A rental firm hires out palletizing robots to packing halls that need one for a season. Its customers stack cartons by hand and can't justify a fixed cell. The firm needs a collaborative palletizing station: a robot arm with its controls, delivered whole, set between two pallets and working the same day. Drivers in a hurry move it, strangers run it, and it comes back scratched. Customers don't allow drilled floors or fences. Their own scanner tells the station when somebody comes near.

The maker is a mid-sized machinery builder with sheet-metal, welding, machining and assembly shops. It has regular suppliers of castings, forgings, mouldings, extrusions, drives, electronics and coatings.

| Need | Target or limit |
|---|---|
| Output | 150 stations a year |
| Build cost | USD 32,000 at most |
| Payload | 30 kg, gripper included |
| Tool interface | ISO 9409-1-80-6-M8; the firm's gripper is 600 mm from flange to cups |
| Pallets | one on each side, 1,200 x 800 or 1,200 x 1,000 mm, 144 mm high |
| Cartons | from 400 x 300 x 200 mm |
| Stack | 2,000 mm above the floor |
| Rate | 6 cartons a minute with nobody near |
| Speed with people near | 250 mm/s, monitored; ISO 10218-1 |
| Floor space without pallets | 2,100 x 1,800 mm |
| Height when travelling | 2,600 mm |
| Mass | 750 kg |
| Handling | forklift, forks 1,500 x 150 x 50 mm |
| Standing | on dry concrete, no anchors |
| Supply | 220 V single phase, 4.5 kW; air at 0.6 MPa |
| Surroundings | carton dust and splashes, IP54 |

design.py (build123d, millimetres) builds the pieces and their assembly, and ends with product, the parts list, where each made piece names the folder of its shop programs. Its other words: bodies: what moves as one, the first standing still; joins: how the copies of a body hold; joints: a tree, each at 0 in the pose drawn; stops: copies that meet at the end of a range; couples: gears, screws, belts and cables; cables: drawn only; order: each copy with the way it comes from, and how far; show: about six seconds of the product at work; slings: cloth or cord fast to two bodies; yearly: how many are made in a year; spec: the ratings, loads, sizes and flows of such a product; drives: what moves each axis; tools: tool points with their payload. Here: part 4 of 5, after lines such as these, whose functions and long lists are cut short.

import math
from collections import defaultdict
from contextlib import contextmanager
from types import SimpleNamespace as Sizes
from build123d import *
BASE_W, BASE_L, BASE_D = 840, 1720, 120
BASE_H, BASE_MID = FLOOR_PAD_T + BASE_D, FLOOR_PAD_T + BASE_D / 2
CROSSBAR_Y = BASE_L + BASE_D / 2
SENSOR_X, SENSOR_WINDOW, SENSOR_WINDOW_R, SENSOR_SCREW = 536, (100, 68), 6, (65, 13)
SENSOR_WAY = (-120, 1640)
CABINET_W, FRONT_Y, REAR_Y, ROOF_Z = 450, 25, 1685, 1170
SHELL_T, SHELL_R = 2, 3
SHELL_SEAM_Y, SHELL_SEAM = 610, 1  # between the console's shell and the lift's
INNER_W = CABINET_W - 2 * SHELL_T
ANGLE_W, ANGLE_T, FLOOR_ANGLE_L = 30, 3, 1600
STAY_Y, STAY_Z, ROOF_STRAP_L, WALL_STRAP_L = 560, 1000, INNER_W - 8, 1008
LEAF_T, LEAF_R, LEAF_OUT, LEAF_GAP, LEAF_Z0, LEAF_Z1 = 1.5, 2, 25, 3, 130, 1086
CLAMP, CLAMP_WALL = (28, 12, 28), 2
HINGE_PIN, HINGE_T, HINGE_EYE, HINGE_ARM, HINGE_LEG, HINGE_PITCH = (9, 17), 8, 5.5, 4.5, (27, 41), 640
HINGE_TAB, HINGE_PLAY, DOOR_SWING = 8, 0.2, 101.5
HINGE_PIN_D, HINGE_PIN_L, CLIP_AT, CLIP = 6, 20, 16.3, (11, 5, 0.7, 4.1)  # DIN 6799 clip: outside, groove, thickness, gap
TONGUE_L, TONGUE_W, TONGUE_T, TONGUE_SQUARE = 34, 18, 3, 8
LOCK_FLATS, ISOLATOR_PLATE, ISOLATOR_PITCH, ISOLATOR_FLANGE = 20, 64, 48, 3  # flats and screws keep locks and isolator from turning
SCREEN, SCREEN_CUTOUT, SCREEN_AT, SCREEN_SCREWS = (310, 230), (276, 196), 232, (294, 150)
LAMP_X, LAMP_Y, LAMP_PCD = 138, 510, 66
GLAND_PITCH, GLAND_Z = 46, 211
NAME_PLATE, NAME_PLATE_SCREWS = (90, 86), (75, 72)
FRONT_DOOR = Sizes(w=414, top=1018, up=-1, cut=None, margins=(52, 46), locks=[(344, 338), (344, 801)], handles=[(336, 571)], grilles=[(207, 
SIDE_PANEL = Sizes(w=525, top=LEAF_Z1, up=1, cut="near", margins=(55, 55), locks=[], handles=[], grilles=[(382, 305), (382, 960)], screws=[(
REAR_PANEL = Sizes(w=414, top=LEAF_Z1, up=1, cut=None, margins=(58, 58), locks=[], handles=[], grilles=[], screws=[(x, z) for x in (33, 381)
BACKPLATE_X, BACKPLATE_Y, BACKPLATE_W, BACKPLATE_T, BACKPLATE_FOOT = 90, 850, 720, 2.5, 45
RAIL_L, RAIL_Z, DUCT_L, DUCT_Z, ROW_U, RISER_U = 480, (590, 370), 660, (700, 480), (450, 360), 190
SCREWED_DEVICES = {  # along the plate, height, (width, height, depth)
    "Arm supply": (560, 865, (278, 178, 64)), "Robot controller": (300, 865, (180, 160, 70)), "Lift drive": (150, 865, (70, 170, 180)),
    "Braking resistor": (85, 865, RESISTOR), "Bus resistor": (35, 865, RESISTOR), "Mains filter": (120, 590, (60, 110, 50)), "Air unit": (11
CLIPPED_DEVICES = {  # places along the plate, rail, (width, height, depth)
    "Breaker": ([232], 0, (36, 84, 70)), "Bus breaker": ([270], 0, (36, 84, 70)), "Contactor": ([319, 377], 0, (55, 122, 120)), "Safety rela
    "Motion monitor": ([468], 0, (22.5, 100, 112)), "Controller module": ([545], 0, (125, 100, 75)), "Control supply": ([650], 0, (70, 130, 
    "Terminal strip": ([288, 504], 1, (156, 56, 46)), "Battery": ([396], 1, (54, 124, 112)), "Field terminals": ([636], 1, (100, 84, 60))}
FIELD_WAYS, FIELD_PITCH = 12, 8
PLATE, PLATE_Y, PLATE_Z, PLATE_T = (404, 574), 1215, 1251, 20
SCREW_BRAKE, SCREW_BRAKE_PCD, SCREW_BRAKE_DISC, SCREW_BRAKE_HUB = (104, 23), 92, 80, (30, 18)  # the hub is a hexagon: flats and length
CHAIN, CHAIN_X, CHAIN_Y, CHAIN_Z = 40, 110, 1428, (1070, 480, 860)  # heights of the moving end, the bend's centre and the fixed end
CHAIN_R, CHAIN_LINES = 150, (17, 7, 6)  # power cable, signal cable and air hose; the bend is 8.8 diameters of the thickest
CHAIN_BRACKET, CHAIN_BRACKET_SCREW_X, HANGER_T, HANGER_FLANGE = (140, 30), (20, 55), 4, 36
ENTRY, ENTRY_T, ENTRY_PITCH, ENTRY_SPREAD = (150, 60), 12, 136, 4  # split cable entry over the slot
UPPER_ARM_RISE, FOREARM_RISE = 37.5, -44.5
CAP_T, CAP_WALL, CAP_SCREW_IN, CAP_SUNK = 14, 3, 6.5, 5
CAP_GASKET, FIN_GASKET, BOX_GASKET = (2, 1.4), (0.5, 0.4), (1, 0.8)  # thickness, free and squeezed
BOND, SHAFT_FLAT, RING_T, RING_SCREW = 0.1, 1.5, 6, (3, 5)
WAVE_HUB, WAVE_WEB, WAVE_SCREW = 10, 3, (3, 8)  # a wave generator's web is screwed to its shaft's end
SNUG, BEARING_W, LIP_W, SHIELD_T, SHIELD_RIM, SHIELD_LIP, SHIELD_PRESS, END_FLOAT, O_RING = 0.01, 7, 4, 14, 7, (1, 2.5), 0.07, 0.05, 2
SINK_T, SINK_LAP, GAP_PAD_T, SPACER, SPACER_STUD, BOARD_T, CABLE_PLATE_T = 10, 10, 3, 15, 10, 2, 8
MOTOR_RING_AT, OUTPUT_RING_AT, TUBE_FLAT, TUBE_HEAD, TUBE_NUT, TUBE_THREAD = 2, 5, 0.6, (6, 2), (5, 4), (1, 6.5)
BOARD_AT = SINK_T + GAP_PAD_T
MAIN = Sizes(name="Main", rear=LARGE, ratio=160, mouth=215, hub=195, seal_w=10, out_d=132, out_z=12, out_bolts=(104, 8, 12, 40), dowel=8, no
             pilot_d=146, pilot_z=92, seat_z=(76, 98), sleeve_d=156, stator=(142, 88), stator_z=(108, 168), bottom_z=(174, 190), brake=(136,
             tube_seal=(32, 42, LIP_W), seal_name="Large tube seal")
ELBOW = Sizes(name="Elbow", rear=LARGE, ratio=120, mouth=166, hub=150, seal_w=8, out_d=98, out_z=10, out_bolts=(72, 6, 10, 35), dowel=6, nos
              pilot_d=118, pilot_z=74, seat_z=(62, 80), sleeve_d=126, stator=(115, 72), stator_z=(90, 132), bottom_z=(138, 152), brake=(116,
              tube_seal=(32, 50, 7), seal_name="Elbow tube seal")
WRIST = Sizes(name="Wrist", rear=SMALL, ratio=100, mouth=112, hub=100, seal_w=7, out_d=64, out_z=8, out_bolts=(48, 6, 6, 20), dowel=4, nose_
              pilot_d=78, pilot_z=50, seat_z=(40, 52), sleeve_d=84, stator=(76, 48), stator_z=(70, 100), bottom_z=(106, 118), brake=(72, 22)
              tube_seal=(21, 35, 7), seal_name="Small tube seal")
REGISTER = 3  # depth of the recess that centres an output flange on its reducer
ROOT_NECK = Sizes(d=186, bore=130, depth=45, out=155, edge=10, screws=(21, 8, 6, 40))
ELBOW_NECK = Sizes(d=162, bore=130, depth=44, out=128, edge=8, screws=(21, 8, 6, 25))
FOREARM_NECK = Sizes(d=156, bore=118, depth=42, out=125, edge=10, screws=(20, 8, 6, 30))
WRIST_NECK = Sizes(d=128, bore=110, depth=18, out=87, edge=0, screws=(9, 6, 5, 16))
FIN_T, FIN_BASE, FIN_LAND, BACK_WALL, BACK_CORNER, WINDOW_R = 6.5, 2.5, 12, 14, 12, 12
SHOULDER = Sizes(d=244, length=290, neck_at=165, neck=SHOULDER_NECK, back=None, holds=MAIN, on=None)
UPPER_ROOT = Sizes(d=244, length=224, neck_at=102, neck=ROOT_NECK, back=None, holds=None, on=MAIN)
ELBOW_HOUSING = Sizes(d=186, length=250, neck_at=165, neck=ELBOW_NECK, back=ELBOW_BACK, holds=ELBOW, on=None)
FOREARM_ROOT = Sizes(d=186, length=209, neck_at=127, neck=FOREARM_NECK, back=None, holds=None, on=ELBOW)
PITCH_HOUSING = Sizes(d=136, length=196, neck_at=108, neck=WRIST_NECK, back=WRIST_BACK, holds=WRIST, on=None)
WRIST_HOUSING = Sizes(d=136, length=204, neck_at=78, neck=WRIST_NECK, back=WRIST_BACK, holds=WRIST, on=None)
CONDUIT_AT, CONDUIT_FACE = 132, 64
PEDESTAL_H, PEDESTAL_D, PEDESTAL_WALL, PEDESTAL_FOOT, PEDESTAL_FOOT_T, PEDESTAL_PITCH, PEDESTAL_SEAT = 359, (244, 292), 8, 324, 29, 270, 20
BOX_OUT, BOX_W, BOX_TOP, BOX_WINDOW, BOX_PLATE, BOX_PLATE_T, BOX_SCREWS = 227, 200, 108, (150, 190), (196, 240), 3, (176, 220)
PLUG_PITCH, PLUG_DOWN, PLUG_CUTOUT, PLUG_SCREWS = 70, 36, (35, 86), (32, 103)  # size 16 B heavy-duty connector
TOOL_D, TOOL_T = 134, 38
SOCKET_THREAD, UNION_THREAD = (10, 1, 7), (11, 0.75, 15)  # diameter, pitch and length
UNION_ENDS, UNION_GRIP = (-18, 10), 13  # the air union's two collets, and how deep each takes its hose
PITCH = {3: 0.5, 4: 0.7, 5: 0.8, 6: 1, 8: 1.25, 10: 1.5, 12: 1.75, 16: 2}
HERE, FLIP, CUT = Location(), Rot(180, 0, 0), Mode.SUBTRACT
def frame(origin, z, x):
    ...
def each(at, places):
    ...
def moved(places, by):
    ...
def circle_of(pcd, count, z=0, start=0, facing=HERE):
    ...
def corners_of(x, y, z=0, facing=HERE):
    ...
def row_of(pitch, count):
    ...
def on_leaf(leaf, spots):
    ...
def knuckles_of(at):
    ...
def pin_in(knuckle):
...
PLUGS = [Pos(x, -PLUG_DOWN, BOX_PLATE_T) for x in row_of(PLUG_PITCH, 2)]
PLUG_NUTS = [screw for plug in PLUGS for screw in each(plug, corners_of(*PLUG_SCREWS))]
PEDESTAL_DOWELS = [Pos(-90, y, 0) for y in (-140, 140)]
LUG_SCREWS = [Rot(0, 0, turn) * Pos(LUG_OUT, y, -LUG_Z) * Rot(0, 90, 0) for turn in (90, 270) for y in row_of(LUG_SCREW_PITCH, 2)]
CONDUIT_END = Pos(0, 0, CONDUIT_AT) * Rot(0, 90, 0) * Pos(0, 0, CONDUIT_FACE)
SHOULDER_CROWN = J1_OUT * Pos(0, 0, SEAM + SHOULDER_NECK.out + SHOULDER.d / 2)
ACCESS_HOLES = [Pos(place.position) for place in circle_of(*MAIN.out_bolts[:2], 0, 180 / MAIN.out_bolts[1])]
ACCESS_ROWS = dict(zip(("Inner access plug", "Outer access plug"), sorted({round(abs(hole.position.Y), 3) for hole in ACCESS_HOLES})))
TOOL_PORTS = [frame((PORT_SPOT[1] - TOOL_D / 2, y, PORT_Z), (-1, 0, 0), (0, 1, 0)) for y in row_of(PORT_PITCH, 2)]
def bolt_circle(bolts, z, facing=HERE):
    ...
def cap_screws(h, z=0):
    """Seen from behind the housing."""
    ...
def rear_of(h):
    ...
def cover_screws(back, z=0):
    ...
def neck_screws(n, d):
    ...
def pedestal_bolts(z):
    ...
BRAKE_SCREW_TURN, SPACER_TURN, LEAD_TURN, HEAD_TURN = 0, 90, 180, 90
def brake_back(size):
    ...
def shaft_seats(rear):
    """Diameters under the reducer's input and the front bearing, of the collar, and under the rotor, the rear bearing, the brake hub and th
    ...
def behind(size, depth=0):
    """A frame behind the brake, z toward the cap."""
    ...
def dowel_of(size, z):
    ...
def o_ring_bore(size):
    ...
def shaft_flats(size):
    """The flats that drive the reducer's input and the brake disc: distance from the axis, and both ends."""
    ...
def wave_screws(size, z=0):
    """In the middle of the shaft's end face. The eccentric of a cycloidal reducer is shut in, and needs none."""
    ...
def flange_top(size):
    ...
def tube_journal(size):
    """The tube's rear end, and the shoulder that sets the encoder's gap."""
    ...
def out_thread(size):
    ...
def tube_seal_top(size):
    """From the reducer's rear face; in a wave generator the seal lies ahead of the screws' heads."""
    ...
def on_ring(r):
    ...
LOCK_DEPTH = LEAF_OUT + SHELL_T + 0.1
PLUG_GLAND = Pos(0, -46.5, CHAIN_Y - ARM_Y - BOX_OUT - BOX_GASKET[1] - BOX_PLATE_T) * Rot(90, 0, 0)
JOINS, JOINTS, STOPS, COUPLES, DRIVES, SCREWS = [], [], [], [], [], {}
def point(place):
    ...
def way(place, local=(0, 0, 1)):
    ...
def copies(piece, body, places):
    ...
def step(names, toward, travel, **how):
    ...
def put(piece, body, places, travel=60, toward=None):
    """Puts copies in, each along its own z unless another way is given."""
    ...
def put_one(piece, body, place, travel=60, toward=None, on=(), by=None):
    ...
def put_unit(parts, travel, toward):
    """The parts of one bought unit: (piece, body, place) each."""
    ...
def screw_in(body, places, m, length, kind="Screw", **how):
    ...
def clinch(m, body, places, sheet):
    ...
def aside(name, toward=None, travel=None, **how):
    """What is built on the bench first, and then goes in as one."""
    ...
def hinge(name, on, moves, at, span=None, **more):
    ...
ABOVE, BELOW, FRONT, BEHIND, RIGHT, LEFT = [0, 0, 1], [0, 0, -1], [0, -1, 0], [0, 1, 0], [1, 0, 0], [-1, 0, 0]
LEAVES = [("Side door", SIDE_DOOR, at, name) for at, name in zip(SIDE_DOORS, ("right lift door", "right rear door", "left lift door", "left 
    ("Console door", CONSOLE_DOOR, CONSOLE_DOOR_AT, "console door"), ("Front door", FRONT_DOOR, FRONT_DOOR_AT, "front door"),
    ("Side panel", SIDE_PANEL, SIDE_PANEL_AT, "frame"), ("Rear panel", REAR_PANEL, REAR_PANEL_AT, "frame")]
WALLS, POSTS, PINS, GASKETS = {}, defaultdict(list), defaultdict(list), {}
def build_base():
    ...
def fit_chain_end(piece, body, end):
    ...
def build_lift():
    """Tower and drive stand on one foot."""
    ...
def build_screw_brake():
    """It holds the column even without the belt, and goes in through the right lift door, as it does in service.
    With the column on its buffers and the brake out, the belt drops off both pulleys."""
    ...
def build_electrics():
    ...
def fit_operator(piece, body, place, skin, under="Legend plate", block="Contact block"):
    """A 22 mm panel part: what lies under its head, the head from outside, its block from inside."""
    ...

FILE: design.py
def build_cabinet():
    with aside("cabinet", ABOVE, 1200):
        hood = put_one("Hood", "frame", HOOD_AT)
        strap = put_one("Roof strap", "frame", frame((-ROOF_STRAP_L / 2, SHELL_SEAM_Y, ROOF_Z - SHELL_T - ANGLE_T / 2), RIGHT, BEHIND), toward=BELOW, on=[hood], by="weld")
        roof = put_one("Roof", "frame", ROOF_AT, on=[strap], by="weld")
        rear = put_one("Rear frame", "frame", REAR_FRAME_AT, on=[roof], by="weld")
        stay, = copies("Cross stay", "frame", [STAY_AT])
        right_console, right = (put_one(piece, "frame", RIGHT_FRAME_AT, on=on, by="weld") for piece, on in (("Right console frame", [hood]), ("Right frame", [roof, rear])))
        step([stay], LEFT, 500)
        left_console, left = (put_one(piece, "frame", LEFT_FRAME_AT, toward=LEFT, on=on, by="weld") for piece, on in (("Left console frame", [hood, stay]), ("Left frame", [roof, rear])))
        JOINS.append([stay, right_console, "weld"])
        for side, angle, walls in zip((1, -1), FLOOR_ANGLES, ((right_console, right), (left_console, left))):
            put_one("Floor angle", "frame", angle, toward=BELOW, on=walls, by="weld")
            put_one("Wall strap", "frame", frame((side * (INNER_W - ANGLE_T) / 2, SHELL_SEAM_Y, BASE_H + ANGLE_W), ABOVE, BEHIND), toward=[-side, 0, 0], on=walls, by="weld")
            for place in UPRIGHTS[side]:
                put_one("Upright", "frame", place, toward=[-side, 0, 0], on=[walls[place.position.Y > SHELL_SEAM_Y]], by="weld")
        put_one("Earth stud", "frame", WALL_STUD, on=[left_console], by="weld")
        clinch(6, "frame", [STAY_SCREW * Pos(0, 0, -ANGLE_T) * FLIP], stay)
        for (piece, leaf, at, body), wall in zip(LEAVES, (right, right, left, left, left_console, hood, right_console, rear)):
            WALLS[piece, body] = wall
            for place in posts_of(at) if leaf.locks else []:
                POSTS[body].append(put_one("Hinge post", "frame", place, toward=way(at), on=[wall], by="weld"))
        for piece, leaf, at, body in LEAVES:
            for knuckle, post in zip(knuckles_of(at), POSTS[body]):
                PINS[body].append(put_one("Hinge pin", "frame", pin_in(knuckle), 30, on=[post], by="weld"))
            clinch(6, "frame", each(at, moved(on_leaf(leaf, leaf.screws), Pos(0, 0, -LEAF_OUT - SHELL_T) * FLIP)), WALLS[piece, body])
            lip, GASKETS[body] = put_unit([(piece + " seal lip", "frame", at), (piece + " gasket", "frame", at)], 60, way(at))
            JOINS.append([lip, WALLS[piece, body], "glue"])
        JOINS.append([*put_unit([("Screen", "frame", SCREEN_PLACE), ("Screen glass", "frame", SCREEN_PLACE)], 70, way(SCREEN_PLACE)), "glue"])
        screw_in("frame", each(SCREEN_PLACE, corners_of(*SCREEN_SCREWS, -SHELL_T, FLIP)), 4, 8, "Button screw")
        for piece, place in zip(("Grey button", "White button", "Red button", "White button", "White button"), CONSOLE_BUTTONS):
            fit_operator(piece, "frame", place, SHELL_T)
        for lamp in LAMPS:
            JOINS.append([*put_unit([("Lamp stem", "frame", lamp), ("Lamp lens", "frame", lamp)], 40, ABOVE), "glue"])
            screw_in("frame", each(lamp, circle_of(LAMP_PCD, 3, 4, 90)), 4, 10, "Button screw")
            put("Nut M4", "frame", each(lamp, circle_of(LAMP_PCD, 3, -SHELL_T, 90, FLIP)), 20)
        put_one("Bellows", "frame", PLATE_AT, 100)
        screw_in("frame", each(PLATE_AT, moved(BELLOWS_SCREWS, Pos(0, 0, SHELL_T))), 5, 8, "Button screw")
    for place, shift in zip(moved(FLOOR_SCREWS, Pos(0, 0, ANGLE_T)), 2 * (80, 20, -20, -80)):  # through the nearest opening
        screw_in("frame", [place], 8, 12, path=[[0, 0, 150], [0, shift, 0], [place.position.X, 0, 0]])
    screw_in("frame", [STAY_SCREW * Pos(0, 0, BACKPLATE_T)], 6, 10, "Button screw", path=[[0, 0, -200], [0, -200, 0], [250, 0, 0]])
    with aside("chain bracket", path=[[0, 60, 0], [-300, 0, 0]]):  # through the left rear door
        put_one("Chain bracket", "frame", CHAIN_BRACKET_AT)
        fit_chain_end("Fixed chain end", "frame", FIXED_END)
    screw_in("frame", each(CHAIN_BRACKET_AT * Pos(0, 0, CHAIN_BRACKET_T), CHAIN_BRACKET_SCREWS), 5, 16, travel=320)
    with aside("mounting plate", ABOVE, 260):
        plate = put_one("Mounting plate", "column", PLATE_AT)
        put_one("Chain hanger", "column", HANGER_AT, toward=BELOW)
        screw_in("column", each(HANGER_AT, moved(HANGER_SCREWS, Pos(0, 0, HANGER_T))), 5, 12)
        fit_chain_end("Moving chain end", "column", MOVING_END)
    screw_in("column", each(ARM_SEAT * Pos(0, 0, -11), TOP_SCREWS), 10, 25)
    screw_in("column", each(PLATE_AT, moved(COLLAR_SCREWS, Pos(0, 0, 3))), 4, 10, "Button screw")
    for place in each(ARM_SEAT * Rot(0, 0, 90) * Pos(0, 0, -15), PEDESTAL_DOWELS):
        put_one("Dowel 10x30", "column", place, on=[plate], by="press")


def fit_bearing(name, place, turning, fixed, seat, travel, toward):
    """Pressed on its shaft; the outer ring slips into its housing."""
    inner, _ = put_unit([(name + " inner", turning, place), (name + " outer", fixed, place)], travel, toward)
    if seat:
        JOINS.append([inner, seat, "press"])


def press_dowel(size, out, moving, output):
    """On the bench, with the anvil under the output itself (the cup's floor, or the carrier's rear rim), so that its bearing takes none of the force."""
    put_one(f"Dowel {size.dowel}x{3 * size.dowel}", moving, out * dowel_of(size, -size.out_z - 1.5 * size.dowel), 40, on=[output], by="press")


def fit_cartridge(joint, size, at, out, fixed, moving):
    """Motor, reducer, brake and heat sink go into the housing from the front; the drive board follows from behind."""
    rear, rotor, front, back = size.rear, joint + " rotor", way(at), way(at, (0, 0, -1))
    long, gear, brake = brake_back(size) + 40, at * Pos(0, 0, -size.pilot_z), behind_of(at, size)
    with aside(joint + " cartridge", front, long):
        sleeve = put_one(size.name + " sleeve", fixed, at)
        stator = put_one(size.name + " stator", fixed, at, 120, on=[sleeve], by="glue")
        with aside(joint + " shaft", front, long):
            shaft = put_one(size.name + " shaft", rotor, at)
            magnets = put_one(size.name + " rotor", rotor, at, 150, back, [shaft], "glue")
            fit_bearing(rear.name + " bearing", at * Pos(0, 0, -size.bottom_z[0] - BEARING_W), rotor, fixed, shaft, 80, back)
            fit_bearing(rear.name + " front bearing", gear * Pos(0, 0, -SHIELD_T), rotor, fixed, shaft, 40, front)
        with aside(joint + " shield", front, 70):
            shield = put_one(size.name + " end shield", fixed, gear)
            put_one(rear.name + " shaft seal", fixed, gear * Pos(0, 0, -SHIELD_LIP[1]) * FLIP, 20, on=[shield], by="press")
        JOINS.append([shield, sleeve, "press"])
        put_one(size.name + " O-ring", fixed, gear * Pos(0, 0, -0.4 * O_RING), 40)
        reducer, seal = [(size.name + " reducer case", fixed, at), (size.name + " reducer output", moving, out)], gear * Pos(0, 0, tube_seal_top(size)) * FLIP
        if wave_screws(size):  # the wave generator is screwed to its shaft, and then enters the flexspline
            wave = put_one(size.name + " reducer input", rotor, at, 40)
            screw_in(rotor, each(at, wave_screws(size, WAVE_WEB)), *WAVE_SCREW)
            put_one(size.seal_name, rotor, seal, 20, front, [wave], "press")
            with aside(joint + " reducer", front, 60):
                _, output = put_unit(reducer, 60, front)
                press_dowel(size, out, moving, output)
        else:
            with aside(joint + " reducer", front, 60):
                _, output, wave = put_unit([*reducer, (size.name + " reducer input", rotor, at)], 60, front)
                press_dowel(size, out, moving, output)
                put_one(size.seal_name, rotor, seal, 20, on=[wave], by="press")
        JOINS.append([wave, shaft, "press"])
        kind = "Slewing" if joint == "J1" else size.name  # J1's brake has fewer springs, so that the floor pads hold against it
        put_unit([(kind + " brake", fixed, brake), (kind + " brake disc", rotor, brake)], 60, back)
        put_one(rear.name + " motor encoder ring", rotor, brake * Pos(0, 0, MOTOR_RING_AT), 30)
        screw_in(rotor, [brake * Pos(0, 0, MOTOR_RING_AT) * on_ring(shaft_flats(size)[1][0] + RING_SCREW[1])], *RING_SCREW, "Set screw", travel=17)
        sink = put_one(size.name + " heat sink", fixed, brake)
        screw_in(fixed, each(brake, circle_of(rear.pcd, 3, SINK_T - rear.brake_m - 0.5, BRAKE_SCREW_TURN)), rear.brake_m, size.brake_screw)
        put_one(rear.name + " gap pad", fixed, brake * Pos(0, 0, SINK_T), 20, on=[sink], by="glue")
    screw_in(fixed, each(at, bolt_circle(size.case_bolts, -size.case_z[0])), *size.case_bolts[2:])
    seat = behind_of(at, size, BOARD_AT)
    with aside(joint + " board", back, 130):
        board = put_one(rear.name + " drive board", fixed, seat)
        head = seat * Rot(0, 0, HEAD_TURN) * Pos(rear.ring_d / 2 - 3, 0)
        put_one("Motor read head", fixed, head * FLIP, 10, on=[board], by="solder")
        put_one("Output read head", fixed, head * Pos(0, 0, BOARD_T), 10, on=[board], by="solder")
        for place in each(seat, circle_of(rear.pcd, 3, 0, SPACER_TURN, FLIP)):
            put_one("Board foot", fixed, place, 10, on=[board], by="solder")
    put("Spacer", fixed, each(seat, circle_of(rear.pcd, 3, BOARD_T, SPACER_TURN)), 20)
    hinge(joint + " rotor", fixed, rotor, at)
    COUPLES.append({"follows": joint + " rotor", "drive": joint, "ratio": -size.ratio, "between": [wave, output], "unit": True})
    return [stator, magnets]


def behind_of(at, size, depth=0):
    return at * behind(size, depth)

def build_joint(joint, size, at, out, fixed, moving, housing, span, rated, peak, speed, carried=None):
    """A joint in its housing; carried is the casting that is bolted to the output flange from its rear."""
    motor = fit_cartridge(joint, size, at, out, fixed, moving)
    put_one(size.name + " seal", fixed, at, 20, on=[housing], by="press")
    with aside(joint + " output", way(at), brake_back(size) + 80):
        output_flange = put_one(size.name + " flange", moving, out)
        put_one(size.name + " wire tube", moving, out, brake_back(size) + 80, way(at), [output_flange], "glue")
        if carried:
            casting = put_one(carried[0], moving, carried[1], 40, way(at))
            screw_in(moving, each(out, bolt_circle(size.rim_bolts, size.rim_bolts[2] + 0.5 - size.out_z - REGISTER, FLIP)), *size.rim_bolts[2:])
    screw_in(moving, each(out, bolt_circle(size.out_bolts, flange_top(size))), *size.out_bolts[2:], **({"travel": 310} if at is J1 else {}))
    rear, top = size.rear, BOARD_AT + BOARD_T
    put_one(rear.name + " output encoder ring", moving, behind_of(out, size, top + OUTPUT_RING_AT), 30)
    plate = behind_of(at, size, top + SPACER)
    put_one(rear.name + " cable plate", fixed, plate, 100)
    fit_bearing(rear.name + " tube bearing", plate, moving, fixed, None, 30, way(plate))
    put_one(rear.name + " tube nut", moving, plate * Pos(0, 0, BEARING_W), 20)
    screw_in(fixed, each(plate, circle_of(rear.pcd, 3, CABLE_PLATE_T, SPACER_TURN)), 3, 14)
    hinge(joint, fixed, moving, at, span)
    DRIVES.append({"joint": joint, "by": motor, "rated": rated, "peak": peak, "speed": speed, "brake": True})
    return casting if carried else None


def close_housing(h, at, body, cap, cover=None):
    if cover:
        seat = at * cover_of(h) * Pos(0, 0, FIN_GASKET[1])
        put_one(cover + " gasket", body, at * cover_of(h), 20)
        put_one(cover, body, seat, 20)
        screw_in(body, each(seat, cover_screws(h.back, FIN_T)), 3, 12, "White screw")
    put_one(("Shoulder cap" if h is UPPER_ROOT else cap) + " gasket", body, at * rear_of(h), 30)
    if h is SHOULDER:
        with aside("shoulder cap", way(at * rear_of(h)), 40):
            put_one(cap, body, at * rear_of(h))
            put_one("Conduit fitting", body, at * rear_of(h) * Pos(0, 0, CAP_T))
            put_one("Conduit nut", body, at * rear_of(h) * Pos(0, 0, CAP_T - CAP_WALL) * FLIP)
    else:
        put_one(cap, body, at * rear_of(h), 30)
    screw_in(body, each(at * rear_of(h), cap_screws(h, CAP_T - CAP_SUNK)), 4, 16)


def screw_neck(body, mouth, n, d=None):
    screw_in(body, each(mouth, neck_screws(n, d or n.d)), *n.screws[2:], "White screw")


def build_arm():
    """Rated torque is the motor's, times the ratio, at 85% (cycloidal), 80% (size 40) and 73% (size 25); the reducers limit the peak, and at J1 the grip of the floor pads."""
    # The ranges are each joint's own; the controller stops J2 and J3 short where the arm or its conduit would meet the station
    with aside("arm", ABOVE, 100):
        pedestal = put_one("Pedestal", "column", J1)
        shoulder = build_joint("J1", MAIN, J1, J1_OUT, "column", "shoulder", pedestal, (-210, 210), 1200, 1500, 80, ("Shoulder housing", J2))
        screw_in("column", each(J1, LUG_SCREWS), 5, 8, "Button screw")
        for piece, row in ACCESS_ROWS.items():
            for hole in (hole for hole in ACCESS_HOLES if abs(abs(hole.position.Y) - row) < 1):
                put_one(piece, "shoulder", SHOULDER_CROWN * hole * Rot(0, 0, 180 * (hole.position.Y < 0)), 30, on=[shoulder], by="press")
        lean = 90 - UPPER_ARM_RISE
        root = build_joint("J2", MAIN, J2, J2_OUT, "shoulder", "upper arm", shoulder, (-154 - lean, 180 - lean), 1200, 2000, 80, ("Upper arm root", UPPER_ROOT_AT))
        close_housing(SHOULDER, J2, "shoulder", "Shoulder cap")
        upper = put_one("Upper arm", "upper arm", UPPER_TUBE_AT, 70, on=[root], by="glue")
        screw_neck("upper arm", UPPER_TUBE_AT, ROOT_NECK)
        put_one("Conduit fitting", "upper arm", UPPER_TUBE_AT * CONDUIT_END, 30)
        close_housing(UPPER_ROOT, UPPER_ROOT_AT, "upper arm", "Upper arm cap")
        with aside("elbow", way(UPPER_TUBE_AT), 70):
            elbow = put_one("Elbow housing", "upper arm", J3)
            bent = UPPER_ARM_RISE - FOREARM_RISE
            root = build_joint("J3", ELBOW, J3, J3_OUT, "upper arm", "forearm", elbow, (bent - 157, bent + 157), 480, 800, 120, ("Forearm root", FOREARM_ROOT_AT))
            close_housing(ELBOW_HOUSING, J3, "upper arm", "Elbow cap", "Elbow fin cover")
        JOINS.append([elbow, upper, "glue"])
        screw_neck("upper arm", J3 * neck_of(ELBOW_HOUSING), ELBOW_NECK)
        put_one("Forearm", "forearm", FORE_TUBE_AT, 70, on=[root], by="glue")
        screw_neck("forearm", FORE_TUBE_AT, FOREARM_NECK)
        close_housing(FOREARM_ROOT, FOREARM_ROOT_AT, "forearm", "Forearm cap")
        for joint, piece, h, at, out, fixed, moving, turn, speed in (("J4", "Pitch housing", PITCH_HOUSING, J4, J4_OUT, "forearm", "wrist 1", 180, 112),
                                                                     ("J5", "Wrist housing", WRIST_HOUSING, J5, J5_OUT, "wrist 1", "wrist 2", 180, 132),
                                                                     ("J6", "Wrist housing", WRIST_HOUSING, J6, J6, "wrist 2", "tool flange", 210, 180)):
            with aside(joint + " module", way(at, (-1, 0, 0)), 50):
                build_joint(joint, WRIST, at, out, fixed, moving, put_one(piece, fixed, at), (-turn, turn), 87, 200, speed)
                close_housing(h, at, fixed, "Wrist cap", "Wrist fin cover")
            screw_neck(fixed, at * neck_of(h), WRIST_NECK)
        with aside("tool flange", way(TOOL_AT), 50):
            put_one("Tool flange", "tool flange", TOOL_AT)
            for piece, port in zip(("Tool socket", "Tool air port"), TOOL_PORTS):
                put_one(piece, "tool flange", TOOL_AT * port, 20)
        screw_in("tool flange", each(TOOL_AT * FLIP, neck_screws(WRIST_NECK, TOOL_D)), 5, 20, "White screw")
    screw_in("column", each(J1, pedestal_bolts(PEDESTAL_SEAT)), 16, 40)
    put_one("Connector gasket", "column", J1 * BOX_FACE)
    with aside("connector plate", way(J1 * BOX_SEAT), 60):
        clinch(4, "column", each(J1 * BOX_SEAT, moved(PLUG_NUTS, Pos(0, 0, -BOX_PLATE_T) * FLIP)), put_one("Connector plate", "column", J1 * BOX_SEAT))
    screw_in("column", each(J1 * BOX_SEAT * Pos(0, 0, BOX_PLATE_T), BOX_PLATE_SCREWS), 4, 10)
    for plug in each(J1 * BOX_SEAT, PLUGS):
        put_unit([("Plug base", "column", plug), ("Plug hood", "column", plug)], 40, way(plug))
        screw_in("column", each(plug, corners_of(*PLUG_SCREWS, 5)), 4, 10)
    put_unit([("Entry frame", "column", ENTRY_AT), ("Entry grommet", "column", ENTRY_AT)], 120, BEHIND)
    screw_in("column", each(ENTRY_AT * Pos(0, 0, ENTRY_T), ENTRY_SCREWS), 5, 20)


def build_leaf(piece, leaf, at, body):
    """A door drops on to its pins, and a clip on each keeps it from being lifted off; a panel is screwed on."""
    # A door is hung and clipped standing open, and then shut and locked
    hung = {"path": [[0, 0, 13], way(at, (-12, 0, 0)), way(at, (0, 0, 150))]} if leaf.locks else {}
    locks = []
    with aside(f"{body} leaf" if leaf.locks else piece.lower(), way(at), 120, **hung):
        pan = put_one(piece, body, at)
        for knuckle in knuckles_of(at) if leaf.locks else []:
            put_one("Hinge knuckle", body, knuckle, toward=way(at, (0, 0, -1)), on=[pan], by="weld")
        for place in each(at, on_leaf(leaf, leaf.screws)):
            put_one("Panel spacer", body, place * Pos(0, 0, -LEAF_T) * FLIP, on=[pan], by="weld")
        for k, spot in enumerate(on_leaf(leaf, leaf.locks)):
            place, lock = at * Pos(spot.position), f"{body} lock {k + 1}"
            case, spindle = put_unit([("Lock body", body, place), ("Lock spindle", lock, place)], 50, way(at))
            put_one("Lock nut", body, place * Pos(0, 0, -LEAF_T) * FLIP)
            put_one("Lock tongue", lock, place * Pos(0, 0, -LOCK_DEPTH) * FLIP, 20)
            screw_in(lock, [place * Pos(0, 0, -LOCK_DEPTH - TONGUE_T) * FLIP], 5, 8, "Button screw")
            hinge(lock, body, lock, place, (0, 90), holds_by=[case, spindle])
            STOPS.extend({"joint": lock, "at": turn, "between": [spindle, case]} for turn in (0, 90))
            locks.append(lock)
        for place in each(at, on_leaf(leaf, leaf.handles)):
            put_one("Handle", body, place, on=[pan], by="snap")
        for place, (_, z) in zip(each(at, on_leaf(leaf, leaf.grilles)), leaf.grilles):
            grille, _ = put_unit([("Grille", body, place), ("Filter mat", body, place)], 60, way(place))
            JOINS.append([grille, pan, "snap"])
            if z < ROOF_Z / 2:
                put_one("Fan", body, place * Pos(0, 0, -20) * FLIP)
                screw_in(body, each(place * Pos(0, 0, -45) * FLIP, FAN_SCREWS), 4, 35)
        if leaf is FRONT_DOOR:
            put_one("Earth stud", body, DOOR_STUD, on=[pan], by="weld")
            put_one("Cable clamp", body, LOOM_CLAMPS[1], on=[pan], by="glue")
            stop, *buttons, socket = each(at, DOOR_ROW)
            fit_operator("Stop button", body, stop, LEAF_T, "Stop collar")
            for button, place in zip(("Red button", "Green button", "White button"), buttons):
                fit_operator(button, body, place, LEAF_T)
            fit_operator("Service socket", body, socket, LEAF_T, None)
            put_unit([("Isolator plate", body, at * ISOLATOR), ("Isolator knob", body, at * ISOLATOR * Pos(0, 0, 10))], 40, way(at))
            inside = at * ISOLATOR * Pos(0, 0, -LEAF_T) * FLIP
            put_one("Isolator switch", body, inside)
            screw_in(body, each(inside * Pos(0, 0, ISOLATOR_FLANGE), ISOLATOR_SCREWS), 4, 12, travel=70)
            put_one("Name plate", body, at * NAME_PLATE_PLACE)
            screw_in(body, each(at * NAME_PLATE_PLACE, corners_of(*NAME_PLATE_SCREWS, 1)), 3, 6, "Button screw")
            put("Nut M3", body, each(at * NAME_PLATE_PLACE, corners_of(*NAME_PLATE_SCREWS, -LEAF_T, FLIP)), 20)
        if leaf is REAR_PANEL:
            glands = put("Gland", body, each(at, REAR_GLANDS))
            for gland, place in zip(glands, each(at, REAR_GLANDS[:2])):
                put_one("Blind plug", body, place, 30, on=[gland], by="press")  # the gland's cap nut squeezes its seal on to it
            put("Gland nut", body, each(at, moved(REAR_GLANDS, Pos(0, 0, -LEAF_T) * FLIP)))
            put_one("Earth bar", body, at * EARTH_BAR * Pos(0, 0, -LEAF_T) * FLIP)
            screw_in(body, each(at * EARTH_BAR, EARTH_SCREWS), 5, 8, "Button screw")
    put("Panel screw", body, each(at, on_leaf(leaf, leaf.screws)))
    if locks:
        for knuckle, pin in zip(knuckles_of(at), PINS[body]):
            put_one("Hinge clip", "frame", pin_in(knuckle) * Pos(0, 0, CLIP_AT), 12, way(at, (1, 0, 0)), [pin], "snap")
        hinge(body, "frame", body, at * Pos(HINGE_PIN[0], 0, HINGE_PIN[1]) * Rot(90, 0, 0), (0, DOOR_SWING), after=dict.fromkeys(locks, 90), holds_by="hand")
        STOPS.extend([{"joint": body, "at": 0, "between": [pan, GASKETS[body]]}, {"joint": body, "at": DOOR_SWING, "between": [pan, POSTS[body][0]]}])


build_base()
build_lift()
build_electrics()
build_cabinet()
build_screw_brake()
build_arm()
for leaf_row in LEAVES:
    build_leaf(*leaf_row)
put("Base gland", "frame", BASE_GLANDS, 40)


# Rails
#   220 V 25 A   rear gland > isolator > terminals > breaker > filter > 48 V supply, 24 V supply and lift drive
#   48 V 62 A    arm supply > 63 A breaker > both contactors in series > drag chain > left plug > J1 board, and on from board to board in 10 mm2;
#                from J3 through the 25 A fuse on its board, in 4 mm2, to J6. It feeds the bridges only; the controller keeps their sum within the supply.
#                What the joints give back in braking and lowering, the supply's chopper burns in the bus resistor, from 54 V
#   24 V 20 A    control supply, with its battery > fuse terminals > controller, PLC, safety relay, motion monitor, screen, fans, the lift drive's brake supply (2 A),
#                the field terminals (lamps, buttons, sensors, limit switches), and three lines to the arm:
#                logic (2 A, never switched); gate drivers (2 A) and brakes (4 A), each through a pole of both contactors. They run with the CAN bus to the right plug
#   air 0.6 MPa  rear gland > air unit > drag chain > right plug > hollow shafts > port in the tool flange, for the gripper's own ejector
#   earth        rear gland > earth bar > terminals > studs on backplate, deck, cabinet and front door; the arm and the servo by a core of their cables
# Consumers
#   J1 to J6     motor (70 A peak to J3, 19 A in the wrist), brake and both read heads hang on the joint's own board; the CAN bus ends in a resistor on J6's
#   lift         servo and encoder on the lift drive, which has the braking resistor; its safe brake output switches its 24 V feed to the servo's and the screw's brake.
#                The drive shuts both brakes at each halt, and trips if the column's weight goes off the motor, as when the belt breaks
#   field        each limit switch, pallet sensor, lamp and working button has a three-level field terminal of its own (signal, plus, minus). From there one multicore
#                runs to the PLC's inputs, one to its outputs, and a lead takes both limit switches to the lift drive's end-of-travel inputs
#   stop button  two channels into the safety relay, reset by the front door's white button and watched by the contactors' mirror contacts. The relay has the controller
#                and the lift drive brake at once; 0.3 s later it drops both contactors and the lift's torque. No bridge or brake then has a supply, whatever a processor does
#   safeguards   the lead in the middle rear gland brings the line's stop, and the protective stop and reduced-speed fields of the site's scanner or light curtains,
#                two channels each, to the safety relay (ISO 10218-1). Open inputs stop the station; full speed needs all of them closed
#   monitor      its two processors read the six absolute encoders' checked frames off the CAN bus, compare them with the motor encoders, and have the lift's encoder
#                from its drive. Over 250 mm/s at reduced speed, in a bay that is being changed, or when frames fail, it trips the safety relay by two channels
#   grey button  locked by its key. Unlocked and held down, it feeds the arm's brake line past the contactors, from the battery if need be. With the gate drivers dead,
#                that line also shorts every motor's windings on its board, so the axis chosen on the screen only creeps: J2 at 2 degrees a second under 30 kg at full reach
#   air valve and pressure switch on the PLC; screen and service socket on the controller; fans on the terminals; tool socket on J6's outgoing lines
CABLES = []
POWER, SIGNAL, AIR, EARTH = "orange rubber", "dark grey rubber", "blue plastic", "green rubber"
CORES = "brown plastic", "light blue plastic"  # live and neutral, or plus and minus


def via(body, at, *spots):
    return [(body, (at * Pos(*spot)).position) for spot in spots]


def rounded(route, radius):
    """Points and directions along a run of straights, with each corner bent to the radius."""
    route = [corner for corner, after in zip(route, route[1:] + [None]) if not after or (after[1] - corner[1]).length > 0.01]
    ways = [(b[1] - a[1]).normalized() for a, b in zip(route, route[1:])]
    points = [(*route[0], ways[0])]
    for (body, p), before, after in zip(route[1:], ways, ways[1:]):
        back = radius * math.tan(math.radians(before.get_angle(after)) / 2)
        points += [(body, p - before * back, before), (body, p + after * back, after)] if back > 0.01 else [(body, p, after)]
    points.append((*route[-1], ways[-1]))
    return [p for p, q in zip(points, [None] + points) if not q or (p[1] - q[1]).dot(q[2]) > 0.5]


def cable(d, finish, *runs):
    """Each run is a list of corners, or of points that have their directions."""
    points = [p for run in runs for p in (rounded(run, 3 * d + 0.3) if len(run[0]) == 2 else run)]
    CABLES.append({"d": d, "finish": finish, "through": [[body, [round(v, 2) for v in p], [round(v, 4) for v in Vector(toward).normalized()]] for body, p, toward in points]})


def pair(run):
    """The plus and the minus core of a 24 V load."""
    for finish, shift in zip(CORES, (0.6, -0.6)):
        cable(2, finish, [(body, p + Vector(shift, shift, shift)) for body, p in run])


def polar(r, turn, z):
    return r * math.cos(math.radians(turn)), r * math.sin(math.radians(turn)), z


ARM_JOINTS = [(MAIN, J1, None, "column", "shoulder"), (MAIN, J2, SHOULDER, "shoulder", "upper arm"), (ELBOW, J3, ELBOW_HOUSING, "upper arm", "forearm"),
              (WRIST, J4, PITCH_HOUSING, "forearm", "wrist 1"), (WRIST, J5, WRIST_HOUSING, "wrist 1", "wrist 2"), (WRIST, J6, WRIST_HOUSING, "wrist 2", "tool flange")]
LANES = {"Main": 98, "Elbow": 78, "Wrist": 54}  # how far from the axis the cables pass motor and board
# side: its place in the lane; turn: in the wire tube; shift: in the conduit; d and high: diameter, and height over the board, up to J3 and in the wrist
BUS = Sizes(finish=POWER, socket="bus", side=-8, turn=205, shift=(0, 0, -4.3), d=(9, 6.5), high=(48, 40))
LINES = Sizes(finish=SIGNAL, socket="lines", side=7, turn=325, shift=(0, -3.8, 4), d=(5, 5), high=(40, 36))
HOSE = Sizes(finish=AIR, socket=None, side=0, turn=85, shift=(0, 3.8, 4), d=(6, 6), high=(54, 45))
CONDUIT = [("shoulder", (J2 * rear_of(SHOULDER) * Pos(0, 0, CAP_T + 42)).position, RIGHT), ("shoulder", Vector(254, 1166, 1814), (0, 0.5, 0.85)), ("shoulder", Vector(175, 1236, 1886), (-0.85, 0.45, 0.3)),
           ("upper arm", Vector(20, 1306, 1918), (-0.92, 0.38, 0.1)), ("upper arm", (UPPER_TUBE_AT * CONDUIT_END * Pos(0, 0, 42)).position, LEFT)]


def board_of(k):
    return behind_of(ARM_JOINTS[k][1], ARM_JOINTS[k][0], BOARD_AT + BOARD_T)


def down_to(k, socket, high):
    size, _, _, fixed, _ = ARM_JOINTS[k]
    return via(fixed, board_of(k), *((*size.rear.sockets[socket], z) for z in (high, 0)))


def into_joint(k, line, high=None):
    """From the neck, along the motor, to behind the board: into its socket, or on to the wire tube."""
    size, at, h, fixed, _ = ARM_JOINTS[k]
    lane, high = LANES[size.name], high or line.high[size is WRIST]
    run = via(fixed, at, (h.neck.out - 6, -line.side / 2, -h.neck_at), (lane, -line.side, -h.neck_at))
    run += via(fixed, board_of(k), *([(lane, line.side, 6), (lane - 6, line.side, high)] if size is WRIST else [(lane, line.side, high)]))
    return run + (down_to(k, line.socket + " in", high) if line.socket else [])


def out_of_joint(k, line):
    """From the board's outgoing socket, or straight from behind it, through the wire tube."""
    size, at, _, fixed, moving = ARM_JOINTS[k]
    high, (x, y, _) = line.high[size is WRIST], polar(size.rear.tube[1] / 4.5, line.turn, 0)
    plug = down_to(k, "wrist feed" if (k, line) == (2, BUS) else line.socket + " out", high)[::-1] if line.socket else []
    return plug + via(fixed, board_of(k), (x, y, high), (x, y, -20)) + via(moving, at, (x, -y, flange_top(size)))


def to_port(k, depth):
    port = TOOL_PORTS[k].position
    return via("tool flange", TOOL_AT, (2, port.Y, port.Z)) + via("tool flange", TOOL_AT * TOOL_PORTS[k], (0, 0, depth))


def arm_cables():
    cable(30, "black rubber", CONDUIT)
    for k, (size, at, _, fixed, _) in enumerate(ARM_JOINTS):
        x, edge, top = -size.rear.pcd / 2, size.rear.lead_d / 2 - 0.2, BOARD_AT + BOARD_T
        for d, finish, socket, side, start, high in ((size.rear.lead_d - 3, POWER, "motor", -1, size.stator_z[1] + 5 - brake_back(size), 34 if size is WRIST else 42), (2.5, SIGNAL, "brake", 1, -2, 20)):
            cable(d, finish, via(fixed, board_of(k), *((x, side * (edge - d / 2), z) for z in (start - top, high))) + down_to(k, socket, high))
    left, right = ((J1 * behind(MAIN, BOARD_AT + BOARD_T)).inverse() * plug for plug in each(J1 * BOX_SEAT, moved(PLUGS, Pos(0, 0, -14))))
    for line, plug in ((BUS, left), (LINES, right), (HOSE, right)):
        (x, y, _), high, shift = plug.position, line.high[0], Vector(line.shift)
        inlet = via("column", board_of(0), (x, y, high), (150, y, high))
        shoulder = out_of_joint(0, line) + into_joint(1, line, None if line.socket else 34)[1:]
        mouth = [("shoulder", (J2 * rear_of(SHOULDER) * Pos(0, 0, CAP_T - 12)).position + shift, RIGHT), *((body, p + shift, toward) for body, p, toward in CONDUIT)]
        upper = via("upper arm", Pos(shift) * UPPER_TUBE_AT, (CONDUIT_FACE - 12, 0, CONDUIT_AT), (0, 0, CONDUIT_AT)) + into_joint(2, line)
        fore = out_of_joint(2, line) + via("forearm", FOREARM_ROOT_AT, (0, line.side / 2, -FOREARM_ROOT.neck_at)) + into_joint(3, line)
        wrists = [out_of_joint(k, line) + into_joint(k + 1, line)[1:] for k in (3, 4)]
        if line is HOSE:
            centre = [("shoulder", (board_of(1) * Pos(0, 0, z)).position + shift) for z in (34, 53)]
            cable(line.d[0], line.finish, inlet + shoulder + centre, mouth[1:], upper + fore + wrists[0] + wrists[1] + out_of_joint(5, line) + to_port(1, UNION_ENDS[0] + UNION_GRIP))
            continue
        socket = [(*down_to(1, line.socket + " out", 0)[0], RIGHT)]
        for runs in ([inlet + down_to(0, line.socket + " in", high)], [shoulder], [socket, mouth, upper]):
            cable(line.d[0], line.finish, *runs)
        for run in (fore, *wrists):
            cable(line.d[1], line.finish, run)
    cable(LINES.d[1], SIGNAL, out_of_joint(5, LINES) + to_port(0, -SOCKET_THREAD[2]))


def terminal(name, end, slot=0, depth=20, copy=0):
    """A terminal on a device's top (1) or bottom (-1), in line with a slot of the ducts."""
    if name in SCREWED_DEVICES:
        u, z, size = SCREWED_DEVICES[name]
    else:
        places, rail, size = CLIPPED_DEVICES[name]
        u, z = places[copy], RAIL_Z[rail]
    return Vector(20 * round((u - 10) / 20) + 10 + 20 * slot, z + end * size[1] / 2, depth)


def ducted(d, kind, depth, lane, *ends):
    """A cable or two cores, from one terminal through the ducts between the rows to another."""
    for k, finish in enumerate(CORES if kind is CORES else [kind]):
        a, b = (terminal(*end[:3], depth + k * d, *end[3:]) for end in ends)
        first, last = (min(DUCT_Z, key=lambda duct: abs(duct - end.Y)) + lane for end in (a, b))
        riser = [(RISER_U, z, a.Z) for z in (first, last)] * (first != last)
        cable(d, finish, via("frame", BACKPLATE_AT, a, (a.X, first, a.Z), *riser, (b.X, last, b.Z), b))


def from_terminals(copy, slot, z, x):
    """Out of a terminal strip's underside and across to a lane in front of the backplate."""
    p = (BACKPLATE_AT * Pos(terminal("Terminal strip", -1, slot, 22, copy))).position
    return via("frame", HERE, p, (p.X, p.Y, z), (x, p.Y, z))


def from_field(number, z, x):
    """The same from one of the field terminals."""
    (u,), rail, size = CLIPPED_DEVICES["Field terminals"]
    p = (BACKPLATE_AT * Pos(u + row_of(FIELD_PITCH, FIELD_WAYS)[number], RAIL_Z[rail] - size[1] / 2, 22)).position
    return via("frame", HERE, p, (p.X, p.Y, z), (x, p.Y, z))


def over_devices(name, slot, z, x, depth=30):
    p = (BACKPLATE_AT * Pos(terminal(name, 1, slot, depth))).position
    return via("frame", HERE, p, (p.X, p.Y, z), (x, p.Y, z))


def through_chain(y):
    """Down the fixed leg of the drag chain, round its bend, and up the moving leg."""
    (top, bend, fixed), x, y = CHAIN_Z, FIXED_END.position.X, CHAIN_Y + y
    return [("frame", Vector(x, y, fixed - CHAIN), BELOW), ("frame", Vector(x, y, bend), BELOW), ("frame", Vector(x + CHAIN_R, y, bend - CHAIN_R), RIGHT),
            ("column", Vector(CHAIN_X, y, bend), ABOVE), ("column", Vector(CHAIN_X, y, top - CHAIN), ABOVE)]


def to_lug(body, stud):
    return via(body, stud, (70, 0, 4), (24, 0, 4))


def over_hinge(start, dx, dy, top):
    """Through both clamps of the front door's loom; the bow between them is the slack that the open door takes up."""
    fixed, moving = ((clamp * Pos(0, 0, CLAMP[2] / 2)).position + Vector(dx, dy, 0) for clamp in LOOM_CLAMPS)
    x, _, z = start[-1][1]
    return (start + via("frame", HERE, (x, fixed.Y, z), (fixed.X, fixed.Y, z), fixed + Vector(0, 0, 50), fixed + Vector(-75, -20, 190))
            + via("front door", HERE, moving + Vector(-90, 60, -210), moving - Vector(0, 0, 110), (moving.X, moving.Y, top)))


def door_cables(lead_in):
    isolator = (FRONT_DOOR_AT * ISOLATOR * Pos(0, 0, -LEAF_T - 62)).position
    for d, finish, start, dx, side in ((10, "black rubber", lead_in, -6, -12), (8, POWER, from_terminals(0, -3, 250, 20), 3.5, 12)):
        end = isolator + Vector(side, 0, 0)
        cable(d, finish, over_hinge(start, dx, -5, 850) + via("front door", HERE, (end.X, 105, 850), (end.X, 105, end.Z), end))
    cable(4, EARTH, over_hinge(from_terminals(0, 1, 200, 50), 10, -6, 840) + to_lug("front door", DOOR_STUD))
    for k, place in enumerate(each(FRONT_DOOR_AT, DOOR_ROW)):  # stop, red, green, reset and service socket
        end, z, lane = (place * Pos(0, 0, -LEAF_T - 44)).position, 836 + 5 * k, (242 - 6 * k, 40 - 6 * k)
        start = from_field(9 + k, *lane) if k in (1, 2) else from_terminals(1, {0: -3, 3: -2, 4: -1}[k], *lane)
        cable(4 if k == 0 else 3, SIGNAL, over_hinge(start, 4 * k - 9, 5, z) + via("front door", HERE, (end.X, 75, z), (end.X, 75, end.Z), end))
    fan = (FRONT_DOOR_AT * on_leaf(FRONT_DOOR, FRONT_DOOR.grilles)[0] * Pos(0, 0, -45)).position
    pair(over_hinge(from_terminals(1, 3, 190, 0), 10, 1, 822) + via("front door", HERE, (fan.X, 6, 822), (fan.X, 6, 400), (fan.X, 70, 400), (fan.X, 70, fan.Z), fan))

def cabinet_cables():
    mains = ((4, CORES, 20, 0, ("Terminal strip", 1, -1), ("Breaker", -1, 0)), (4, CORES, 20, -8, ("Breaker", 1, 0), ("Mains filter", 1, 0)), (4, CORES, 36, 0, ("Mains filter", -1, 0), ("Control supply", -1, 1)),
             (4, CORES, 28, 8, ("Mains filter", -1, -1), ("Arm supply", -1, 4)), (4, CORES, 20, 14, ("Mains filter", -1, 0), ("Lift drive", -1, 0)), (3, CORES, 14, 10, ("Lift drive", -1, -1), ("Braking resistor", -1, 0)))
    # the bus is switched in its plus core; its minus is the return of the 24 V lines too
    bus = ((6, CORES[0], 38, 0, ("Arm supply", -1, -3), ("Bus breaker", 1, 0)), (6, CORES[0], 38, -12, ("Bus breaker", -1, 0), ("Contactor", -1, 0)), (6, CORES[0], 38, -14, ("Contactor", 1, 0), ("Contactor", 1, 0, 1)),
           (6, CORES[0], 26, 6, ("Contactor", -1, 0, 1), ("Terminal strip", 1, 0, 1)), (6, CORES[1], 19, -6, ("Arm supply", -1, -2), ("Terminal strip", 1, 0, 1)),
           (4, CORES, 15, -17, ("Arm supply", -1, -5), ("Bus resistor", -1, 1)))
    control = ((3, CORES, 44, 16, ("Control supply", 1, 0), ("Robot controller", -1, 3)), (3, CORES, 20, 0, ("Control supply", -1, 0), ("Terminal strip", 1, 2, 1)), (3, CORES, 28, -16, ("Control supply", -1, -1), ("Battery", 1, 0)),
               (3, CORES, 26, 0, ("Terminal strip", 1, 1, 1), ("Controller module", -1, -1)), (3, SIGNAL, 16, 14, ("Controller module", 1, 0), ("Robot controller", -1, 1)), (3, SIGNAL, 44, 10, ("Robot controller", -1, -2), ("Lift drive", -1, 1)),
               (3, SIGNAL, 16, 12, ("Controller module", -1, -2), ("Air unit", 1, 0)), (3, SIGNAL, 14, 4, ("Robot controller", -1, -1), ("Terminal strip", 1, 0, 1)))
    # the lift brakes' supply; the field terminals' feed, the PLC's inputs and outputs, and the limit switches' lead to the drive
    field = ((3, CORES, 24, 20, ("Terminal strip", 1, -4, 1), ("Lift drive", -1, 1)), (3, CORES, 14, -19, ("Terminal strip", 1, 3, 1), ("Field terminals", 1, -2)),
             (7, SIGNAL, 38, 0, ("Field terminals", 1, -1), ("Controller module", -1, 1)), (5, SIGNAL, 34, 10, ("Field terminals", 1, 0), ("Controller module", -1, 2)),
             (3, SIGNAL, 38, 20, ("Field terminals", 1, -2), ("Lift drive", -1, -1)))
    # the motion monitor's feed, the arm's CAN bus, the lift's encoder, and its two channels into the safety relay
    monitor = ((3, CORES, 14, 18, ("Terminal strip", 1, -2, 1), ("Motion monitor", -1, 0)), (3, SIGNAL, 28, 12, ("Terminal strip", 1, -2, 1), ("Motion monitor", -1, 0)),
               (3, SIGNAL, 44, -18, ("Motion monitor", 1, 0), ("Lift drive", -1, 0)), (3, SIGNAL, 36, -20, ("Motion monitor", 1, 0), ("Safety relay", 1, 1)))
    # feed, both stop channels and the reset; then coil and mirror contact of each contactor, the lift's two channels, and the controller's stop input
    stop = ((3, CORES, 20, -10, ("Terminal strip", 1, -2, 1), ("Safety relay", -1, 0)), *((3, SIGNAL, depth, -6, ("Terminal strip", 1, -3, 1), ("Safety relay", -1, 0)) for depth in (14, 17, 28)),
            (4, SIGNAL, 20, -10, ("Safety relay", 1, 0), ("Contactor", 1, 1)), (4, SIGNAL, 25, -12, ("Safety relay", 1, 0), ("Contactor", 1, 1, 1)),
            (4, SIGNAL, 30, -4, ("Safety relay", 1, 0), ("Lift drive", -1, 0)), (3, SIGNAL, 15, -4, ("Safety relay", 1, 0), ("Robot controller", -1, 2)))
    # the gate drivers' line and the brakes' line, through both contactors and back to the terminals
    cut_lines = ((4, SIGNAL, 24, 6, ("Terminal strip", 1, -1, 1), ("Contactor", -1, 1)), (4, SIGNAL, 30, -18, ("Contactor", 1, 1), ("Contactor", 1, 1, 1)), (4, SIGNAL, 30, 16, ("Contactor", -1, 1, 1), ("Terminal strip", 1, -1, 1)))
    for row in mains + bus + control + field + monitor + stop + cut_lines:
        ducted(*row)
    cable(CHAIN - 6, "black plastic", through_chain(0))  # the drag chain's links
    fixed, hood = FIXED_END.position, (J1 * BOX_SEAT * PLUGS[0] * PLUG_GLAND * Pos(0, 0, 20)).position
    air = (BACKPLATE_AT * Pos(terminal("Air unit", 1, 1, 50))).position
    starts = from_terminals(1, 0, 270, -175), from_terminals(1, -4, 315, -175), via("frame", HERE, air - Vector(0, 0, 45), air - Vector(0, 0, 5), (-175, air.Y, air.Z - 5))
    for d, finish, start, x, y, level, swing in zip(CHAIN_LINES, (POWER, SIGNAL, AIR), starts, ENTRY_X, (7.5, -5, -12), (985, 955, 940), (30, 12, 24)):
        run = start + via("frame", HERE, (-175, start[-1][1].Y, level), (-175, 1220, level), (fixed.X, 1320, level), (fixed.X, CHAIN_Y + y, level), (fixed.X, CHAIN_Y + y, fixed.Z - 10))
        over = via("column", MOVING_END, (0, y, -10), (0, y, swing)) + via("column", ENTRY_AT, (x, 0, swing - PLATE_T - 60), (x, 0, hood.Z - PLATE_Z))
        cable(d, finish, run, through_chain(y), over)
    servo = (SERVO_AT * Pos(0, -48, 140)).position
    for d, finish, slot, x, z in ((8, POWER, -1, -6, 1000), (5, SIGNAL, 1, 7, 1020)):
        p = (BACKPLATE_AT * Pos(terminal("Lift drive", 1, slot, BACKPLATE_X - x))).position
        cable(d, finish, via("frame", HERE, p, (x, p.Y, z), (x, servo.Y, z), (x, servo.Y, servo.Z)))
    p, brake = (BACKPLATE_AT * Pos(terminal("Lift drive", -1, 1, 165))).position, (SCREW_BRAKE_AT * Pos(-SCREW_BRAKE[0] / 2, 0, 16)).position
    pair(via("frame", HERE, p, (p.X, p.Y, brake.Z), (p.X, brake.Y, brake.Z), brake))
    glands = [(REAR_PANEL_AT * gland).position for gland in REAR_GLANDS]
    inlet = (BACKPLATE_AT * Pos(*SCREWED_DEVICES["Air unit"][:2]) * Pos(-38, -75, 36)).position
    cable(10, AIR, via("frame", HERE, glands[3] + Vector(0, 28, 0), glands[3] - Vector(0, 120, 0), (-175, 1470, 190), (-175, inlet.Y, 190), (inlet.X, inlet.Y, 190), inlet))
    door_cables(via("frame", HERE, glands[4] + Vector(0, 28, 0), glands[4] - Vector(0, 120, 0), (-175, 1500, GLAND_Z)))
    relay = (BACKPLATE_AT * Pos(terminal("Safety relay", -1, 1, 70))).position
    cable(8, SIGNAL, via("frame", HERE, glands[2] + Vector(0, 28, 0), glands[2] - Vector(0, 110, 0), (-175, 1500, 285), (-175, relay.Y + 40, 285), (-60, relay.Y + 40, 285),
                         (-60, relay.Y + 40, 400), (-60, relay.Y, 512), (relay.X, relay.Y, 512), relay))  # the safeguards' lead
    bar = (REAR_PANEL_AT * EARTH_BAR * Pos(0, 0, -LEAF_T - 8)).position
    cable(4, EARTH, via("frame", HERE, glands[4] + Vector(0, 28, 0), glands[4] - Vector(0, 50, 0), (0, glands[4].Y - 50, bar.Z - 20), bar - Vector(0, 0, 20)))  # the mains lead's earth core
    cable(4, EARTH, from_terminals(0, -2, 235, -175) + via("frame", HERE, (-175, 1620, 235), (0, 1620, bar.Z), bar))
    for stud, slot, z in ((PLATE_STUD, -1, 220), (DECK_STUD, 2, 190), (WALL_STUD, 3, 280)):
        cable(4, EARTH, from_terminals(0, slot, z, 20) + to_lug("frame", stud))
    for k, side in enumerate((1, -1)):
        x, y = SENSOR_WAY[0] + 5 * side, SENSOR_WAY[1]
        cable(4, SIGNAL, from_field(2 + k, 165 + 8 * k, -170) + via("frame", HERE, (-170, y, 165 + 8 * k), (x, y, 165 + 8 * k), (x, y, BASE_MID), (x, CROSSBAR_Y + 10, BASE_MID), (side * SENSOR_X, CROSSBAR_Y + 10, BASE_MID), (side * SENSOR_X, BASE_L + 30, BASE_MID)))
    for k, switch in enumerate(SWITCHES):
        end, z = (switch * Pos(0, 0, 26)).position, 205 + 15 * k
        cable(3, SIGNAL, from_field(k, z, -20) + via("frame", HERE, (-20, 872, z), (175, 872, z), (175, end.Y - 40, z), (200, end.Y, z), (200, end.Y, end.Z), end))
    heads = [(place * Pos(0, 0, -SHELL_T - 44), "frame") for place in CONSOLE_BUTTONS] + [(SCREEN_PLACE * Pos(-60, 0, -40), "frame")] + [(lamp, "frame") for lamp in LAMPS]
    for k, (place, body) in enumerate(heads):
        end, under, x, z = place.position, (place * Pos(0, 0, -20)).position, -110 - 6 * k, 985 - 4 * k
        if k == 5:
            start = over_devices("Robot controller", 3, z, x)
        else:
            start = from_field(3 + k - (k > 5), 305 - 6 * k, x) if k else from_terminals(1, 1, 305, x)
        run = start + via("frame", HERE, (x, start[-1][1].Y, z), (x, under.Y + 25, z))[k == 5:] + via("frame", HERE, *([(under.X, under.Y + 25, 1040)] if k > 5 else []), under, end)
        if k > 5:
            pair(run)
        else:
            cable(3, SIGNAL, run)
    fan = (SIDE_PANEL_AT * on_leaf(SIDE_PANEL, SIDE_PANEL.grilles[:1])[0] * Pos(0, 0, -45)).position
    pair(from_terminals(1, 2, 180, 0) + via("frame", HERE, (0, 115, 180), (fan.X - 25, 115, 180), (fan.X - 25, fan.Y, 180), fan - Vector(25, 0, 0), fan))


arm_cables()
cabinet_cables()


def threads(places, m, depth, male=False, pitch=None):
    return [{"male": male, "d": m, "pitch": pitch or PITCH[m], "from": point(place), "to": point(place * Pos(0, 0, -depth))} for place in places]


def made(material, finish, *names, **more):
    return {name: {"folder": name.lower().replace(" ", "_"), "material": material, "finish": finish, **more} for name in names}


def bought(what, finish, material, grams, *names, **more):
    return {name: {"bought": what, "finish": finish, "material": material, **({"grams": grams} if grams else {}), **more} for name in names}


def joint_parts(size, reducer, reducer_grams, motor, motor_grams, brake, brake_grams):
    name, rear = size.name, size.rear
    case, output, wave = reducer_grams
    return {
        **made("aluminium 6061-T6", "aluminium", name + " sleeve", name + " end shield", name + " heat sink"),
        **made("steel C45", "blackened steel", name + " wire tube", threads=threads([Pos(0, 0, tube_journal(size)[0]) * FLIP], rear.tube_bearing[0], TUBE_THREAD[1], True, TUBE_THREAD[0])),
        **made("alloy steel 42CrMo4", "blackened steel", name + " shaft"),
        **made("aluminium 7075-T6", "aluminium", name + " flange"),
        **bought(reducer, "steel", "steel", case, name + " reducer case"),
        **bought(reducer, "steel", "steel", output, name + " reducer output", threads=threads(bolt_circle(size.out_bolts, -size.out_z), size.out_bolts[2], out_thread(size))),
        **bought(reducer, "blackened steel", "steel", wave, name + " reducer input"),
        **bought(motor, "copper", "steel", motor_grams[0], name + " stator"),
        **bought(motor, "blackened steel", "steel", motor_grams[1], name + " rotor"),
        **bought(brake, "zinc steel", "steel", brake_grams[0], name + " brake"),
        **bought(brake, "blackened steel", "steel", brake_grams[1], name + " brake disc"),
        **bought(f"ORING {o_ring_bore(size)}x{O_RING}", "black rubber", "rubber NBR", None, name + " O-ring"),
        **bought("rotary lip seal {} x {} x {}".format(*size.tube_seal), "black rubber", "rubber FKM", None, size.seal_name),
        **bought(f"rotary shaft seal {size.hub} x {size.mouth} x {size.seal_w}", "black rubber", "rubber NBR", None, name + " seal")}


def rear_parts(rear, *bearings):
    name, seat = rear.name, shaft_seats(rear)[-1]
    return {
        **made("FR4", "green plastic", name + " drive board"),
        **made("aluminium 5052-H32", "aluminium", name + " cable plate"),
        **{f"{name} {place} {half}": {"bought": f"ball bearing {number}-2RS", "finish": "steel", "material": "steel"} for place, number in zip(("bearing", "front bearing", "tube bearing"), bearings) for half in ("inner", "outer")},
        **bought("rotary lip seal {} x {} x {}".format(*rear.shaft_seal, LIP_W), "black rubber", "rubber FKM", None, name + " shaft seal"),
        **bought(f"slotted ring nut M{rear.tube_bearing[0]} x {TUBE_THREAD[0]}", "blackened steel", "steel", None, name + " tube nut", threads=threads([FLIP], rear.tube_bearing[0], TUBE_NUT[1], pitch=TUBE_THREAD[0])),
        **bought("soft thermal gap pad 6 W/m K, self-adhesive, insulating", "light blue rubber", "silicone", None, name + " gap pad"),
        **bought(f"incremental magnetic encoder ring {rear.ring_d} mm", "blackened steel", "aluminium", None, name + " motor encoder ring", threads=threads([on_ring(rear.ring_d / 2)], RING_SCREW[0], (rear.ring_d - seat) / 2)),
        **bought(f"absolute magnetic encoder ring {rear.ring_d} mm, 19 bit", "blackened steel", "aluminium", None, name + " output encoder ring")}


ARM_WHITE, CABINET_WHITE, BLACK = "#f4f4f5 paint", "#e9ecef paint", "#1a1b1d paint"
STANDARDS = {"Screw": ("ISO4762", "blackened steel"), "Button screw": ("ISO7380", "stainless steel"), "White screw": ("ISO10642", ARM_WHITE), "Sunk screw": ("ISO10642", "blackened steel"), "Set screw": ("ISO4026", "blackened steel")}
OPERATOR_THREAD, BLOCK_THREAD = threads([HERE], 22, 16, True, 1), threads([FLIP], 22, 18, pitch=1)
PIECES = {
    **made("mild steel S235", BLACK, "Deck", "Deck rib", "Fork plate", "Fork stop", "Spine tube", "Crossbar", "Crossbar cap", "Mounting plate"),
    **made("mild steel S235", "dark grey paint", "Tower foot", "Tower", "Tower cap", "Rail pad", "Column", "Nut plate", "Carriage", "Top flange"),
    **made("mild steel S235", "zinc steel", "Switch bracket", "Drive post", "Lock tongue", "Brake carrier", "Brake post", "Chain bracket", "Chain hanger"),
    **made("mild steel S235", CABINET_WHITE, "Floor angle", "Cross stay", "Upright", "Wall strap", "Roof strap", "Hinge post", "Hinge knuckle", "Panel spacer"),
    **made("steel DC01", CABINET_WHITE, "Right frame", "Left frame", "Right console frame", "Left console frame", "Hood", "Roof", "Rear frame", "Side door", "Console door", "Front door", "Side panel", "Rear panel"),
    **made("galvanised steel DX51D", "zinc steel", "Backplate"),
    **made("aluminium 5052-H32", CABINET_WHITE, "Name plate"),
    **made("aluminium 5052-H32", ARM_WHITE, "Connector plate"),
    **made("aluminium 6061-T6", "aluminium", "Drive plate", "Support riser"),
    **made("aluminium A356", ARM_WHITE, "Pedestal", "Shoulder housing", "Upper arm root", "Elbow housing", "Forearm root", "Pitch housing", "Wrist housing"),
    **made("aluminium 6061-T6", ARM_WHITE, "Upper arm", "Forearm", "Tool flange"),
    **made("aluminium 6063-T6", "#d5d7d9 paint", "Elbow fin cover", "Wrist fin cover"),
    **made("PC-ABS", "#f4f4f5 plastic", "Shoulder cap", "Upper arm cap", "Elbow cap", "Forearm cap", "Wrist cap"),
    **made("foam", "dark grey rubber", "Shoulder cap gasket", "Elbow cap gasket", "Forearm cap gasket", "Wrist cap gasket"),
    **made("silicone", "light grey rubber", "Elbow fin cover gasket", "Wrist fin cover gasket"),
    **made("rubber EPDM", "black rubber", "Connector gasket"),
    **joint_parts(MAIN, "hollow cycloidal reducer size 210, 160:1, with angular contact output bearings", (7000, 6300, 1100), "frameless servo motor 142 mm, 48 V 2000 W 9 N m", (3300, 1100), "spring-applied disc brake 24 V 20 W 16 N m", (1900, 250)),
